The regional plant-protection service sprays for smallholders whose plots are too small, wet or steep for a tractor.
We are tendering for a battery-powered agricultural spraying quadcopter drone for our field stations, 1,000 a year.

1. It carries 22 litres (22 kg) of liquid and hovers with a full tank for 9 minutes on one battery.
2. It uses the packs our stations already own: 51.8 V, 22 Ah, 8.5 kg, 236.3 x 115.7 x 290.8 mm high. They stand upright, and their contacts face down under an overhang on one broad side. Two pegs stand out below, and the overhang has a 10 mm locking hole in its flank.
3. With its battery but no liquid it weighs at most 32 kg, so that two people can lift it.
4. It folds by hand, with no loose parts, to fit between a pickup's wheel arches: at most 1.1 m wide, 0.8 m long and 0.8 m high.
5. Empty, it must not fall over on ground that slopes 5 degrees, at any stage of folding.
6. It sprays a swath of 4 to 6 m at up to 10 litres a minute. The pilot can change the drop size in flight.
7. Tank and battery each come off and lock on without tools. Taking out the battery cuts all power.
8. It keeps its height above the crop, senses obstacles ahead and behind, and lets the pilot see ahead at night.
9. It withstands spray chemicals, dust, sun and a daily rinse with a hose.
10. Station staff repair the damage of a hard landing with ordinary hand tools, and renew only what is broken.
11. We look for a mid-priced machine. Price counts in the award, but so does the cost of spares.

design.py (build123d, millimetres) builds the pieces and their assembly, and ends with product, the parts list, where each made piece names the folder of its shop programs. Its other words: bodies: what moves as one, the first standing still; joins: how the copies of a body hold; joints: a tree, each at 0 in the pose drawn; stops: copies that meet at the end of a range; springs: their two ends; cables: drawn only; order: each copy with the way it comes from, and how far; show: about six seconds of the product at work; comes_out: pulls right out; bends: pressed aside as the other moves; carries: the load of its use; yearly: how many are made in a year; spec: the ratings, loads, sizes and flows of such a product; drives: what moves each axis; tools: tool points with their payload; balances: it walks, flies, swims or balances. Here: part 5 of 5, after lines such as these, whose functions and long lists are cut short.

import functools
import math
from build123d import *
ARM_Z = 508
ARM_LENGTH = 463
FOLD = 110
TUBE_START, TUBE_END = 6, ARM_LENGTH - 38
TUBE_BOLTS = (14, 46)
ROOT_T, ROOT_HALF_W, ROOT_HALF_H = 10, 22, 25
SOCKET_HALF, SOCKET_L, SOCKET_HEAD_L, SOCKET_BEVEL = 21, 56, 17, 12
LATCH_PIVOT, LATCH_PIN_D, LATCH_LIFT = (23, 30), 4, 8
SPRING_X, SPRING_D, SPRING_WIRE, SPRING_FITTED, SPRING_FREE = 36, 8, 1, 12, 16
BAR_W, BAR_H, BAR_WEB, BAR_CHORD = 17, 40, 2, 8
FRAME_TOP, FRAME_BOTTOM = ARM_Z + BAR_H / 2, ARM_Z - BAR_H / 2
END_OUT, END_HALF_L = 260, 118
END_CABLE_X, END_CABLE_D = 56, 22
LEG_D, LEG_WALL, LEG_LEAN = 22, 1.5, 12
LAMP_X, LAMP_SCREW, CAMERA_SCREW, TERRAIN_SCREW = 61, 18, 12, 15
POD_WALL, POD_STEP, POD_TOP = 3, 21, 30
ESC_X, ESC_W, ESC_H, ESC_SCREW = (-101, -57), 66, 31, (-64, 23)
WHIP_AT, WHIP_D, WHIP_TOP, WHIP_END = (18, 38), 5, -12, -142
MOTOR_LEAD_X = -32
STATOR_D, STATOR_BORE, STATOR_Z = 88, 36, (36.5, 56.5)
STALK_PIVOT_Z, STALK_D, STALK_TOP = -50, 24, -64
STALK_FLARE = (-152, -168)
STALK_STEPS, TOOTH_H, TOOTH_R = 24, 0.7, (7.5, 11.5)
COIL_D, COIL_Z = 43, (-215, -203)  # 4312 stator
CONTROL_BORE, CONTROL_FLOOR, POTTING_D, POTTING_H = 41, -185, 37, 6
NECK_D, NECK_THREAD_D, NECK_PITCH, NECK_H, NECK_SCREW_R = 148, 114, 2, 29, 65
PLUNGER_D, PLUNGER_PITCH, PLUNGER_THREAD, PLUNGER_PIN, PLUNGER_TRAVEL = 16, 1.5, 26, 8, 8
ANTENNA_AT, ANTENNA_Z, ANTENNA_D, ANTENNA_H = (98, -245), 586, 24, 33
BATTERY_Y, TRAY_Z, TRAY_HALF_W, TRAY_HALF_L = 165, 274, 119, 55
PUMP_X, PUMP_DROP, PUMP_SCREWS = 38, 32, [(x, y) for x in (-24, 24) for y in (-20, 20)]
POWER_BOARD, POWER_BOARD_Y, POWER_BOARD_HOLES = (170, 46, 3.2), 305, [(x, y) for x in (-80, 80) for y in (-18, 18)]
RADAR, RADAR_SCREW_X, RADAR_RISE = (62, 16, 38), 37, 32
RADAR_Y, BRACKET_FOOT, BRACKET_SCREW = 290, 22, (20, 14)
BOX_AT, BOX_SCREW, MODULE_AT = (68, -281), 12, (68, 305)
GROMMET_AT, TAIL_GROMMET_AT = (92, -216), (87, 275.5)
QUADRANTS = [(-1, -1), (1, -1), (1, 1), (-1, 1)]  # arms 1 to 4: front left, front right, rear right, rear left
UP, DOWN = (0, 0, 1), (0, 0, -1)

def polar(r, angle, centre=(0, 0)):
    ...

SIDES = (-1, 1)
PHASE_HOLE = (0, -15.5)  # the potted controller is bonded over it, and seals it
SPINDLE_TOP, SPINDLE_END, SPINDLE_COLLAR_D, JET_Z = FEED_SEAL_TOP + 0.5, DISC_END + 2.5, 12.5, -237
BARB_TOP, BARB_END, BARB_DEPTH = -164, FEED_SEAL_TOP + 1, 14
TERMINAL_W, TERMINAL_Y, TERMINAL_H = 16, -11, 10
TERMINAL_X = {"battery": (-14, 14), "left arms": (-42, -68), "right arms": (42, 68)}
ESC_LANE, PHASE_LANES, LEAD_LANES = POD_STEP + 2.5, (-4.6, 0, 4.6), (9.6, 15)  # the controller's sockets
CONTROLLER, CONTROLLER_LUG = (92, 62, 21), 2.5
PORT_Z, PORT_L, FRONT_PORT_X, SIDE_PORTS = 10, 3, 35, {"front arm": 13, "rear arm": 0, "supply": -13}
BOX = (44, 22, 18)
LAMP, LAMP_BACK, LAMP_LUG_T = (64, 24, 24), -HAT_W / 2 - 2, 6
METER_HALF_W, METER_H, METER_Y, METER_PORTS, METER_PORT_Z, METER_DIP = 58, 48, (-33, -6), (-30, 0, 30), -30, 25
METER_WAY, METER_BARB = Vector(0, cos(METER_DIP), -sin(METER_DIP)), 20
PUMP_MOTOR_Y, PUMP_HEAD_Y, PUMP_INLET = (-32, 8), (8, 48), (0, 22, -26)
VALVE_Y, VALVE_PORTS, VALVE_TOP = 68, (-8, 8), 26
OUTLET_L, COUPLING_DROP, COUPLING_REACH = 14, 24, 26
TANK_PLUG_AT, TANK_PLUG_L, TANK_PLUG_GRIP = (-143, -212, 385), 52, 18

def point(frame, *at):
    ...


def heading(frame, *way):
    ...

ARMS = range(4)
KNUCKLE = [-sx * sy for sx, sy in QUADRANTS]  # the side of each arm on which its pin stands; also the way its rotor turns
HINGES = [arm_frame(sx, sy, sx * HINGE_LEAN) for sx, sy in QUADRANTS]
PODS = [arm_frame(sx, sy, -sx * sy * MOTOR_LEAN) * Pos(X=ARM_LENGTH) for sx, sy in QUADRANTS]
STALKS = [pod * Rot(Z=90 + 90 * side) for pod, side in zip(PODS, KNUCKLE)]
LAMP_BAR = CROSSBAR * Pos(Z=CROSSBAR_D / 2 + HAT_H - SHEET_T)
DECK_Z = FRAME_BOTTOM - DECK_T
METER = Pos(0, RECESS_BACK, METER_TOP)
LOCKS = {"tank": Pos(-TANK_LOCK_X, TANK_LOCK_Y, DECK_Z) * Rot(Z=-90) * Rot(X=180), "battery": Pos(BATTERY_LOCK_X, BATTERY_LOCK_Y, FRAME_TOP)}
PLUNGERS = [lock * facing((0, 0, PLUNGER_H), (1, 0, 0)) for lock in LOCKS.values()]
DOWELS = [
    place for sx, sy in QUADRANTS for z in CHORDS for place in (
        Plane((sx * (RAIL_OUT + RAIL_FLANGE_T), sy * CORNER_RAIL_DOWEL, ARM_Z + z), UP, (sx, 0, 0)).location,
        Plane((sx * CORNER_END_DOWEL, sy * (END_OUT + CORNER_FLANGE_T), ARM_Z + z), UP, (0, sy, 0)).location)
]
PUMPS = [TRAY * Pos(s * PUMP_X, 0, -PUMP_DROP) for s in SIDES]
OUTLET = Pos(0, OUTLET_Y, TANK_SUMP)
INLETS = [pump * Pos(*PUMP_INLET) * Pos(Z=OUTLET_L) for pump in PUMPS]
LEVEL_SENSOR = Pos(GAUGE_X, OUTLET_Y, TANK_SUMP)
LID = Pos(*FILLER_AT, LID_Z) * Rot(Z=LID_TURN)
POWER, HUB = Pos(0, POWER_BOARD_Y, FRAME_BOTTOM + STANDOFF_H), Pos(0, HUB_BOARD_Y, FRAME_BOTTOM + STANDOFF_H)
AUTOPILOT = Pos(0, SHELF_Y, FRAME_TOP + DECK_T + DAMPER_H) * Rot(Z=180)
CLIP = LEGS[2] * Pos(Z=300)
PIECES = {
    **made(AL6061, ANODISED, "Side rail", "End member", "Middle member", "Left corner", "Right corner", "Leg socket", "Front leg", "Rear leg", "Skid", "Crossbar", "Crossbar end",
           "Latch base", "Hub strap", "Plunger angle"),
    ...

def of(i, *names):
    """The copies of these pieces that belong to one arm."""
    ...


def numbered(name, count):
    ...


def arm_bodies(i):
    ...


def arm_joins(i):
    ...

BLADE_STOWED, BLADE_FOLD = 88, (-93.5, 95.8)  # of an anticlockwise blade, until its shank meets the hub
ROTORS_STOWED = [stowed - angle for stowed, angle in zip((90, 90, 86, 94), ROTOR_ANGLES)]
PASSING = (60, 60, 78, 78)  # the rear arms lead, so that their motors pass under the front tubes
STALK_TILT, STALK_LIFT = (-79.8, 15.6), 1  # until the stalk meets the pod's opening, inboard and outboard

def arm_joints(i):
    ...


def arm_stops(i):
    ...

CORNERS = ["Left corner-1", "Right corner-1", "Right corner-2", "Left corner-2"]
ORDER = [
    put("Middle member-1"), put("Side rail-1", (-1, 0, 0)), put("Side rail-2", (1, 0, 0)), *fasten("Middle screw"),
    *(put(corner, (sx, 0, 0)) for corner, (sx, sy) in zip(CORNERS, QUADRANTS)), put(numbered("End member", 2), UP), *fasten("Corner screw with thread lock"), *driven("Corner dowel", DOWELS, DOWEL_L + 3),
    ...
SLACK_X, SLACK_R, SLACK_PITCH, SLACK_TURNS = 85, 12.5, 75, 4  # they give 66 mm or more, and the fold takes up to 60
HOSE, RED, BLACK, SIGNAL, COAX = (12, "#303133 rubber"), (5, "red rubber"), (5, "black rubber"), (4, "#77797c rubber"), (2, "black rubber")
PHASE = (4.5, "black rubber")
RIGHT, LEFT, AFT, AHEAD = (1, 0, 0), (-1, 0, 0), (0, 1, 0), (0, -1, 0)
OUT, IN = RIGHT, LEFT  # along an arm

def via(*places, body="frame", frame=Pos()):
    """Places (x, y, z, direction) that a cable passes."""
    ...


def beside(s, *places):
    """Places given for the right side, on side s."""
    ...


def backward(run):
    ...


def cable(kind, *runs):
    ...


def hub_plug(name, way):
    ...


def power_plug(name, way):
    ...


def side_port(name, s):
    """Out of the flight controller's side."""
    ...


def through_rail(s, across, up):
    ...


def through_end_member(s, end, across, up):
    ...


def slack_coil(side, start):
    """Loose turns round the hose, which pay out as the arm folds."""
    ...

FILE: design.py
def through_arm(i, at_bolts, at_pod, coiled=True):
    """From the frame through the hinge and past the bolts to the tube's end; places across the bore are (toward the knuckle, up)."""
    side, arm, (y, z) = KNUCKLE[i], f"arm {i + 1}", at_bolts
    middle = slack_coil(side, math.degrees(math.atan2(z, y))) if coiled else [(x, 0, 0, OUT) for x in (SLACK_X + 15, SLACK_X + SLACK_TURNS * SLACK_PITCH)]
    return [
        *via((-ROOT_T, side * max(y, -3.5), z, (1, side * min(y + 3.5, 0) / 40, 0)), frame=HINGES[i]),
        *via(*((x, side * y, z, OUT) for x in (TUBE_BOLTS[0] + 3, SOCKET_L)), *middle, body=arm, frame=HINGES[i]),
        *via((TUBE_END - ARM_LENGTH - 3, side * at_pod[0], at_pod[1], OUT), body=arm, frame=PODS[i]),
    ]


def arm_cables(i):
    (s, end), side, name = QUADRANTS[i], KNUCKLE[i], f"arm {i + 1}"
    mirrored = lambda places: ((x, side * y, z, (way[0], side * way[1], way[2])) for x, y, z, way in places)
    pod = lambda *places: via(*mirrored(places), body=name, frame=PODS[i])
    stalk = lambda *places: via(*mirrored(places), body=f"stalk {i + 1}", frame=PODS[i])
    face, lane, front = ESC_X[1], ESC_LANE, end < 0

    def power(k, x, kind):
        across = (3.5, -3.5)[k]
        run = beside(s, (x, POWER_BOARD_Y + TERMINAL_Y - TERMINAL_W / 2, POWER.position.Z + POWER_BOARD[2] + TERMINAL_H + (2.5 if front else -3), AHEAD))  # two lugs back to back
        run += through_end_member(s, 1, across, 1 if front else -5)
        if front:
            run += beside(s, (80, 231 + 0.6 * across, ARM_Z + 1 + 6 * k, RIGHT), (128, 231.5 + 0.8 * across, ARM_Z + 9, RIGHT)) + through_rail(s, across, 9)
        else:
            run += beside(s, (80, 229, ARM_Z - 5 - 5.5 * k, RIGHT), (118, 229, ARM_Z - 3 - 5.5 * k, (1, -0.15, 0)), (146, 222, ARM_Z - 5 + 5 * k, RIGHT))
        at_hinge, at_pod, y = (((6, -5.5), (7.5, -10.5), LEAD_LANES[0]), ((8, 0), (11.5, -6.5), LEAD_LANES[1]))[k]
        turn = (lane - at_pod[1]) / 2
        return cable(kind, run, through_arm(i, at_hinge, at_pod), pod((turn - 41, y, lane - turn, UP), (-41, y, lane, IN), (face, y, lane, IN)))

    if front:
        signal = side_port("front arm", s) + beside(s, (82, -250, 547, (1, 0.5, -0.2)), (105, -229, 526, (0.8, 0.5, -1)), (128, -222, ARM_Z + 6, (1, -0.2, 0)))
        hose = beside(s, (PUMP_X + VALVE_PORTS[1], BATTERY_Y + VALVE_Y, 262, UP), (60, 276, 310, (0.3, 1, 0.1)), (100, 308, 314, RIGHT), (138, 264, 312, AHEAD), (135, 192, 310, AHEAD),
                      (135, -110, 372, (0, -1, 0.25)), (134, -170, 392, (0, -1, 0.5)), (128, -213, 462, UP))
    else:
        signal = side_port("rear arm", s) + beside(s, (80, -238, 547, (1, 0.4, -0.2)), (103, -223, 526, (0.8, 0.2, -1)), (132, -222, ARM_Z + 2, RIGHT)) + backward(through_rail(s, 0, 3))
        hose = beside(s, (PUMP_X + VALVE_PORTS[0], BATTERY_Y + VALVE_Y, 262, UP), (26, 280, 316, (0, 1, 0.35)), (48, 322, 360, (0.7, 0, 0.7)), (106, 280, 396, (0.7, -1, 0.2)), (131, 232, 418, (0.1, -1, 0.8)), (129, 213, 462, UP))
    poles = sorted(zip(map(abs, TERMINAL_X["right arms" if s > 0 else "left arms"]), (RED, BLACK)), reverse=True)
    near, far = (-y for y in LEAD_LANES)
    return [
        *(power(k, *pole) for k, pole in enumerate(poles)),
        cable(SIGNAL, signal, through_arm(i, (-5.5, 8), (-10, -2.5)), pod((-28, near, lane - 13, UP), (-41, near, lane, IN), (face, near, lane, IN))),
        cable(HOSE, hose, through_arm(i, (-9.3, -2.5), (0, 1), False), stalk((1.5, 3.2, STALK_PIVOT_Z + 6, DOWN), *((1.4, 2.2, STALK_TOP - z, DOWN) for z in (0, 30)), (0, 0, BARB_TOP - 8, DOWN))),
        *(cable(PHASE, pod((face, y, lane, OUT), (MOTOR_LEAD_X - 13, y, lane - 1.5, OUT), (MOTOR_LEAD_X + 1.5, y, STATOR_Z[0], UP))) for y in PHASE_LANES),
        cable(SIGNAL, pod((face, far, lane, OUT), (-45, far, lane, OUT), (-31, far, lane - 14, DOWN), (-29, -7, -22, (0.4, 0.2, -1))),
              stalk((-6.2, -1.6, STALK_TOP, DOWN), (-6.8, -2.4, STALK_FLARE[0], DOWN), (-10, -4, CONTROL_FLOOR + POTTING_H, DOWN))),
        *(cable((1.4, "black rubber"), via((x, y, CONTROL_FLOOR, DOWN), (x, y, COIL_Z[1] + 3, DOWN), body=f"stalk {i + 1}", frame=STALKS[i]))
          for x, y in (polar(0.9, angle, PHASE_HOLE) for angle in (90, 210, 330))),
    ]


def whip_lead(i):
    s, side = QUADRANTS[i][0], KNUCKLE[i]
    start = via((-END_CABLE_X + 2 * s, BOX_AT[1] + BOX[1] / 2, ARM_Z - 7, AFT), (-END_CABLE_X + 2 * s, BAR_W - END_OUT, ARM_Z - 7, AFT), (-END_CABLE_X + 11 * s, -235, ARM_Z - 4, (s, 0, 0)))
    pod = via((-12, side * 22, 10, (1, side, -0.2)), (WHIP_AT[0], side * WHIP_AT[1], WHIP_TOP + 3, DOWN), body=f"arm {i + 1}", frame=PODS[i])
    return cable(COAX, start, beside(s, (134, -226, ARM_Z + 8, RIGHT)), through_arm(i, (4.5, 7), (3, 12)), pod)


def nose_cables():
    top = FRAME_BOTTOM + BOX[2]
    front_port = lambda s: via((-s * FRONT_PORT_X, CONTROLLER[1] / 2 + PORT_L, PORT_Z, AHEAD), frame=AUTOPILOT)
    antenna = lambda s: beside(s, (ANTENNA_AT[0], -272, 530, UP), (ANTENNA_AT[0], ANTENNA_AT[1], ANTENNA_Z - 10, UP))
    return [
        *(cable(SIGNAL, beside(s, (50, -289, top, UP), (48, -293, 533, (-0.2, 0, 1))), front_port(s)) for s in SIDES),
        cable(SIGNAL, hub_plug("front radar", (-1, -0.7, 0)), through_end_member(-1, -1, -3, 4), via((-38, -274, 513, RIGHT), (-15, -274, 518, RIGHT), (0, -RADAR_Y, FRAME_BOTTOM + RADAR_RISE, AHEAD))),
        cable(SIGNAL, hub_plug("flight controller", (1, -0.8, 0)), via((30, -236, 517, RIGHT), (62, -234, 518, RIGHT), (77, -231, 533, UP)), backward(side_port("supply", 1))),
        cable(COAX, via((BOX_AT[0] + 18, BOX_AT[1], top, UP)), antenna(1)),
        cable(COAX, via((BOX_AT[0] - BOX[0] / 2, BOX_AT[1] - 3, top - 4, LEFT), (-30, BOX_AT[1] - 3, top + 2, LEFT), (-82, BOX_AT[1], top + 6, LEFT)), antenna(-1)),
        whip_lead(0), whip_lead(1),
    ]


def tail_cables():
    (x, y), outlet = TAIL_GROMMET_AT, (END_OUT + 1, FRAME_TOP + 5)
    grommet = lambda s, across, aft: beside(s, *((x + across, y + aft, z, DOWN) for z in (FRAME_BOTTOM + 8, DECK_Z - 2)))
    down = lambda s, across, aft=0: beside(s, (x + across - 2, y + aft + 15, 515, (0.3, -1, -0.3))) + grommet(s, across, aft)
    converter = lambda s, across: beside(s, (x + across, MODULE_AT[1] - BOX[1] / 2, DECK_Z - BOX[2] + 2, AFT))
    to_nose = lambda s: through_end_member(s, 1, -2.5, 7) + beside(s, (72, 229, ARM_Z + 14, RIGHT), (128, 229, ARM_Z + 2, (1, -0.1, -0.2))) + through_rail(s, 0, -3) + beside(s, (132, -222, ARM_Z - 3, LEFT))
    terminal = POWER.position.Z + POWER_BOARD[2] + TERMINAL_H
    return [
        *(cable((6.5, kind[1]), via((s * 10.5 + pair, *outlet, (0, 1, -0.35)), (at + pair, POWER_BOARD_Y + TERMINAL_Y, terminal, (0, 1, -1.5))))
          for pair in (-3.5, 3.5) for s, at, kind in zip(SIDES, TERMINAL_X["battery"], (RED, BLACK))),
        cable(SIGNAL, power_plug("battery", (0, -1, 0.4)), via((4, 279, 532, (-0.1, -1, 0.1)), (0, *outlet, AHEAD))),
        *(cable(SIGNAL, power_plug(name, (s, -0.8, 0)), down(s, 3), beside(s, (x, 256, 290, DOWN), (PUMP_X + 20, BATTERY_Y + PUMP_HEAD_Y[1], TRAY_Z - PUMP_DROP - 12, AHEAD)))
          for name, s in (("left pump", -1), ("right pump", 1))),
        cable(SIGNAL, power_plug("rear radar", (-1, -1, 0.3)), via((-60, 307, 521, (-1, -0.2, 0))), down(-1, 0, -3),
              via((-55, 270, DECK_Z - RADAR_RISE, RIGHT), (-18, 270, DECK_Z - RADAR_RISE, RIGHT), (0, RADAR_Y, DECK_Z - RADAR_RISE, AFT))),
        *(cable(SIGNAL, power_plug(name, (0.4 * s, -1, 0)), down(s, -3), converter(s, -5)) for name, s in (("flight converter", -1), ("payload converter", 1))),
        cable(SIGNAL, backward(grommet(-1, 0, 3) + converter(-1, 0)), via((-70, 276, 515, RIGHT)), to_nose(-1), via((-98, -219, 510, (1, 0, 0.4)), (-80, -226, 533, (0.3, -0.2, 1))), backward(side_port("supply", -1))),
        cable(SIGNAL, power_plug("link", AHEAD), to_nose(1), via((96, -225, ARM_Z + 3, LEFT)), backward(hub_plug("link", RIGHT))),
    ]

def belly_cables():
    grommet = lambda s, across=0: beside(s, *((GROMMET_AT[0] + across, GROMMET_AT[1], z, DOWN) for z in (FRAME_BOTTOM + 4, DECK_Z - 2)))
    down = lambda name, s: hub_plug(name, (s, 1, 0)) + beside(s, (56, -212, 516, RIGHT)) + grommet(s)
    clip = lambda y: via(*((-LEG_D / 2 - 8, y, z, DOWN) for z in (10, -4)), frame=CLIP)
    barb = lambda x: via((*Vector(x, METER_Y[1] - 3, METER_PORT_Z) + METER_WAY * (METER_BARB - 8), tuple(METER_WAY)), frame=METER)
    bar = lambda *places: via(*places, frame=LAMP_BAR)
    in_line = lambda *heights: via(*((0, 0, z, DOWN) for z in heights), frame=Pos(*TANK_PLUG_AT))
    return [
        cable(SIGNAL, down("tank", -1), in_line(TANK_PLUG_L, TANK_PLUG_L - TANK_PLUG_GRIP)),
        cable(SIGNAL, in_line(TANK_PLUG_GRIP, 0), via((-95, -28, -16, (1, 0.3, -0.15)), (-METER_HALF_W, -20, -16, RIGHT), frame=METER)),
        cable(SIGNAL, via((-48, METER_Y[1], -14, tuple(METER_WAY)), frame=METER), via((-12, -80, 7, tuple(METER_WAY)), (0, -10, -7, AFT), frame=LEVEL_SENSOR)),
        cable(SIGNAL, down("lamp bar", 1), via((146, -226, 410, (0.3, 0.2, -1))), clip(-1), bar((LAMP_X + LAMP[0] / 2, LAMP_BACK - 10, -12, LEFT))),
        cable(COAX, via((BOX[0] / 2 - BOX_AT[0], -274, 501, RIGHT), (42, -270, 511, RIGHT)), backward(through_end_member(1, -1, 0, 3)), via((76, -222, 505, (1, 0.4, -0.2))), grommet(1, -3.5),
              via((145, -222.5, 410, (0.3, 0.2, -1))), clip(2.1), bar((112, 12, -12, LEFT), (36, 12, -12, LEFT), (23, LAMP_BACK, -12, AHEAD))),
        *(cable((3, SIGNAL[1]), bar((s * 44, LAMP_BACK - 6, 0, UP), (s * 34, LAMP_BACK - 6, 10, (-s, 0, 0)), (s * 24, LAMP_BACK - 6, 0, DOWN))) for s in SIDES),
        cable((3, SIGNAL[1]), bar((20, LAMP_BACK - 20, -LAMP[2], DOWN), (14, -18.8, -LAMP[2] - 24, (-0.6, 0.8, -0.6)))),
        cable(HOSE, barb(0), via((0, 8 - COUPLING_REACH, -COUPLING_DROP, AFT), frame=OUTLET)),
        *(cable(HOSE, barb(x), via((0, -150, 16 - COUPLING_DROP, (0, 1, -0.3)), (0, 8 - COUPLING_REACH, -COUPLING_DROP, AFT), frame=inlet)) for x, inlet in zip(METER_PORTS[::2], INLETS)),
    ]


CABLES = [*(lead for i in ARMS for lead in arm_cables(i)), *nose_cables(), *tail_cables(), *belly_cables()]


def each_arm(moves):
    return {name.format(i + 1): value[i] if isinstance(value, (list, tuple)) else value for i in ARMS for name, value in moves.items()}


SPIN = {**each_arm({"rotor {}": [1080 * side for side in KNUCKLE], "atomizer {}": 2160}), "pump 1": 720, "pump 2": 720}

product = {
    "name": "Agricultural spraying quadcopter drone, 22 litres",
    "yearly": 1000,
    "pieces": PIECES,
    "bodies": {
        "frame": ["Middle member-1"], **{name: members for i in ARMS for name, members in arm_bodies(i).items()},
        "pump rotor 1": ["Pump rotor-1"], "pump rotor 2": ["Pump rotor-2"], "lid": ["Tank lid-1", "Lid gasket-1", "Breather-1"],
        **{f"{name} lock": [f"Plunger pin-{k + 1}"] for k, name in enumerate(LOCKS)},
    },
    "joins": [
        *(join for i in ARMS for join in arm_joins(i)),
        ["Tank-1", "Side rail-1", "rests"], ["Tank-1", "Side rail-2", "rests"], ["Filler strainer-1", "Filler neck-1", "rests"], ["Battery-1", "Battery floor-1", "rests"],
        *([insert, "Tank-1", "press"] for insert in numbered("Tank insert", 2)),
        *([dowel, CORNERS[k // 4], "press"] for k, dowel in enumerate(numbered("Corner dowel", len(DOWELS)))),
        ["Quick coupling-1", "Outlet strainer-1", "press"], *([fitting, f"Pump-{n}", "press"] for n in (1, 2) for fitting in (f"Quick coupling-{n + 1}", f"Check valve tee-{n}")),
        ["Level sensor-1", "Tank-1", "snap"], ["Lid gasket-1", "Tank lid-1", "press"], ["Cable clip-1", "Front leg-2", "clamp"], *([f"Skid foot-{n}", f"Skid-{n}", "glue"] for n in (1, 2)), ["Camera buffer-1", "Camera-1", "glue"],
        *([f"{liner}-{k + 1}", f"{bar}-{k // 2 + 1}", "glue"] for liner, bar in (("Edge guard", "Side rail"), ("Frame bush", "End member")) for k in range(4)),
    ],
    "joints": [
        *(joint for i in ARMS for joint in arm_joints(i)),
        *({"name": f"pump {k + 1}", "type": "hinge", "on": "frame", "moves": f"pump rotor {k + 1}", "at": point(pump, 0, PUMP_MOTOR_Y[0], 0), "axis": [0, 1, 0]} for k, pump in enumerate(PUMPS)),
        {"name": "lid", "type": "screw", "on": "frame", "moves": "lid", "at": point(LID), "axis": UP, "pitch": NECK_PITCH, "range": [0, 7 * 360], "comes_out": True},
        *({"name": f"{name} lock", "type": "slide", "on": "frame", "moves": f"{name} lock", "at": point(place), "axis": heading(place, *UP), "range": [0, PLUNGER_TRAVEL]} for name, place in zip(LOCKS, PLUNGERS)),
    ],
    "stops": [stop for i in ARMS for stop in arm_stops(i)],
    "bends": [[pad, *of(i, "Arm socket")] for i in ARMS for pad in of(i, "Hinge pad")],
    "springs": [{"copy": f"Latch spring-{i + 1}", "from": [f"arm {i + 1}", point(HINGES[i], SPRING_X, 0, SOCKET_HALF)], "to": [f"latch {i + 1}", point(HINGES[i], SPRING_X, 0, SOCKET_HALF + SPRING_FITTED)]} for i in ARMS],
    "drives": [
        *({"joint": f"rotor {i + 1}", "by": of(i, "Lift stator", "Lift rotor"), "rated": 6, "peak": 9, "speed": 4200 * 6} for i in ARMS),
        *({"joint": f"atomizer {i + 1}", "by": of(i, "Atomizer stator", "Atomizer rotor"), "rated": 0.19, "peak": 0.25, "speed": 15000 * 6} for i in ARMS),
        *({"joint": f"pump {n}", "by": [f"Pump-{n}", f"Pump rotor-{n}"], "rated": 0.1, "peak": 0.2, "speed": 3000 * 6} for n in (1, 2)),
    ],
    "tools": [{"on": "Tank-1", "at": [0, -45, 470], "payload_kg": 22}],
    "balances": True,  # it flies
    "carries": [{"on": ["Tank-1"], "newtons": 216}],
    # 51.8 V rail (58.8 V full; 130 A in hover, 290 A for seconds): battery with its main fuse, anti-spark socket, two short 8 AWG pairs, power board. From its
    #   terminals a 10 AWG pair to each 120 A speed controller, which drives its lift motor (94 A at peak torque) by three 12 AWG phase leads, and passes a
    #   fused 10 A and a PWM core to the atomizer's controller (8 A at peak) and its three phase leads. Each pump's driver and each power module has a 2 A fuse.
    # 12 V flight rail (left power module, 5 A): its own lead to the flight controller, which feeds radio and satellite receiver and nothing outside the nose.
    #   A lead from the flight controller to each speed controller carries the PWM signals of lift motor and atomizer, their ground and telemetry.
    # 12 V payload rail (right power module, 2 A of its 5 A), with CAN at 250 kbit/s and a fuse for each branch. From the power board: rear radar and hub board,
    #   and CAN alone to pumps and battery. From the hub board: front radar, the tank's flow meter and level sensor, one lead with a switched core that loops
    #   through floodlights, camera and terrain radar, and the flight controller's second, diode-coupled supply.
    # Coaxial leads run from the receiver to the satellite antennas, from the camera to the radio and from the radio to the whips. The motors are sensorless
    #   and have no brakes.
    # There is no wired stop button: the remote disarms the motors, and pulling the battery cuts every drive.
    "cables": CABLES,
    "order": ORDER,
    "show": [
        {"move": each_arm({"latch {}": LATCH_LIFT, "blade fold {}a": BLADE_STOWED, "blade fold {}b": -BLADE_STOWED, "rotor {}": ROTORS_STOWED}), "seconds": 0.8},
        {"move": each_arm({"arm fold {}": PASSING}), "seconds": 0.7},
        {"move": each_arm({"arm fold {}": FOLD}), "seconds": 0.6},
        {"move": each_arm({"arm fold {}": PASSING}), "seconds": 0.6},
        {"move": each_arm({"arm fold {}": 0, "knob {}": 360}), "seconds": 0.7},
        {"move": each_arm({"latch {}": 0, "blade fold {}a": 0, "blade fold {}b": 0, "stalk {}.slide": STALK_LIFT}), "seconds": 0.8},
        {"move": each_arm({"stalk {}.turn": [side * 2 * 360 / STALK_STEPS for side in KNUCKLE]}), "seconds": 0.5},
        {"move": each_arm({"stalk {}.turn": 0}), "seconds": 0.5},
        {"move": each_arm({"stalk {}.slide": 0, "knob {}": 0}), "seconds": 0.3},
        {"move": SPIN, "light": True, "seconds": 3, "steady": True},
    ],
    "spec": {
        "grams": 28500,
        "volts": 51.8, "watts": 6700, "run_hours": 0.15,  # hovering with a full tank
        "loads": [{"on": f"Motor foot-{i + 1}", "newtons": 220, "way": heading(PODS[i], *UP), "at": point(PODS[i], 0, 0, POD_TOP)} for i in ARMS],  # peak thrust
        "flows": [{"of": "water", "bar": 1, "in": point(STALKS[0], 0, 0, BARB_TOP - 3), "out": point(STALKS[0], 4.2, 0, JET_Z), "bore": 2.5}],
    },
}
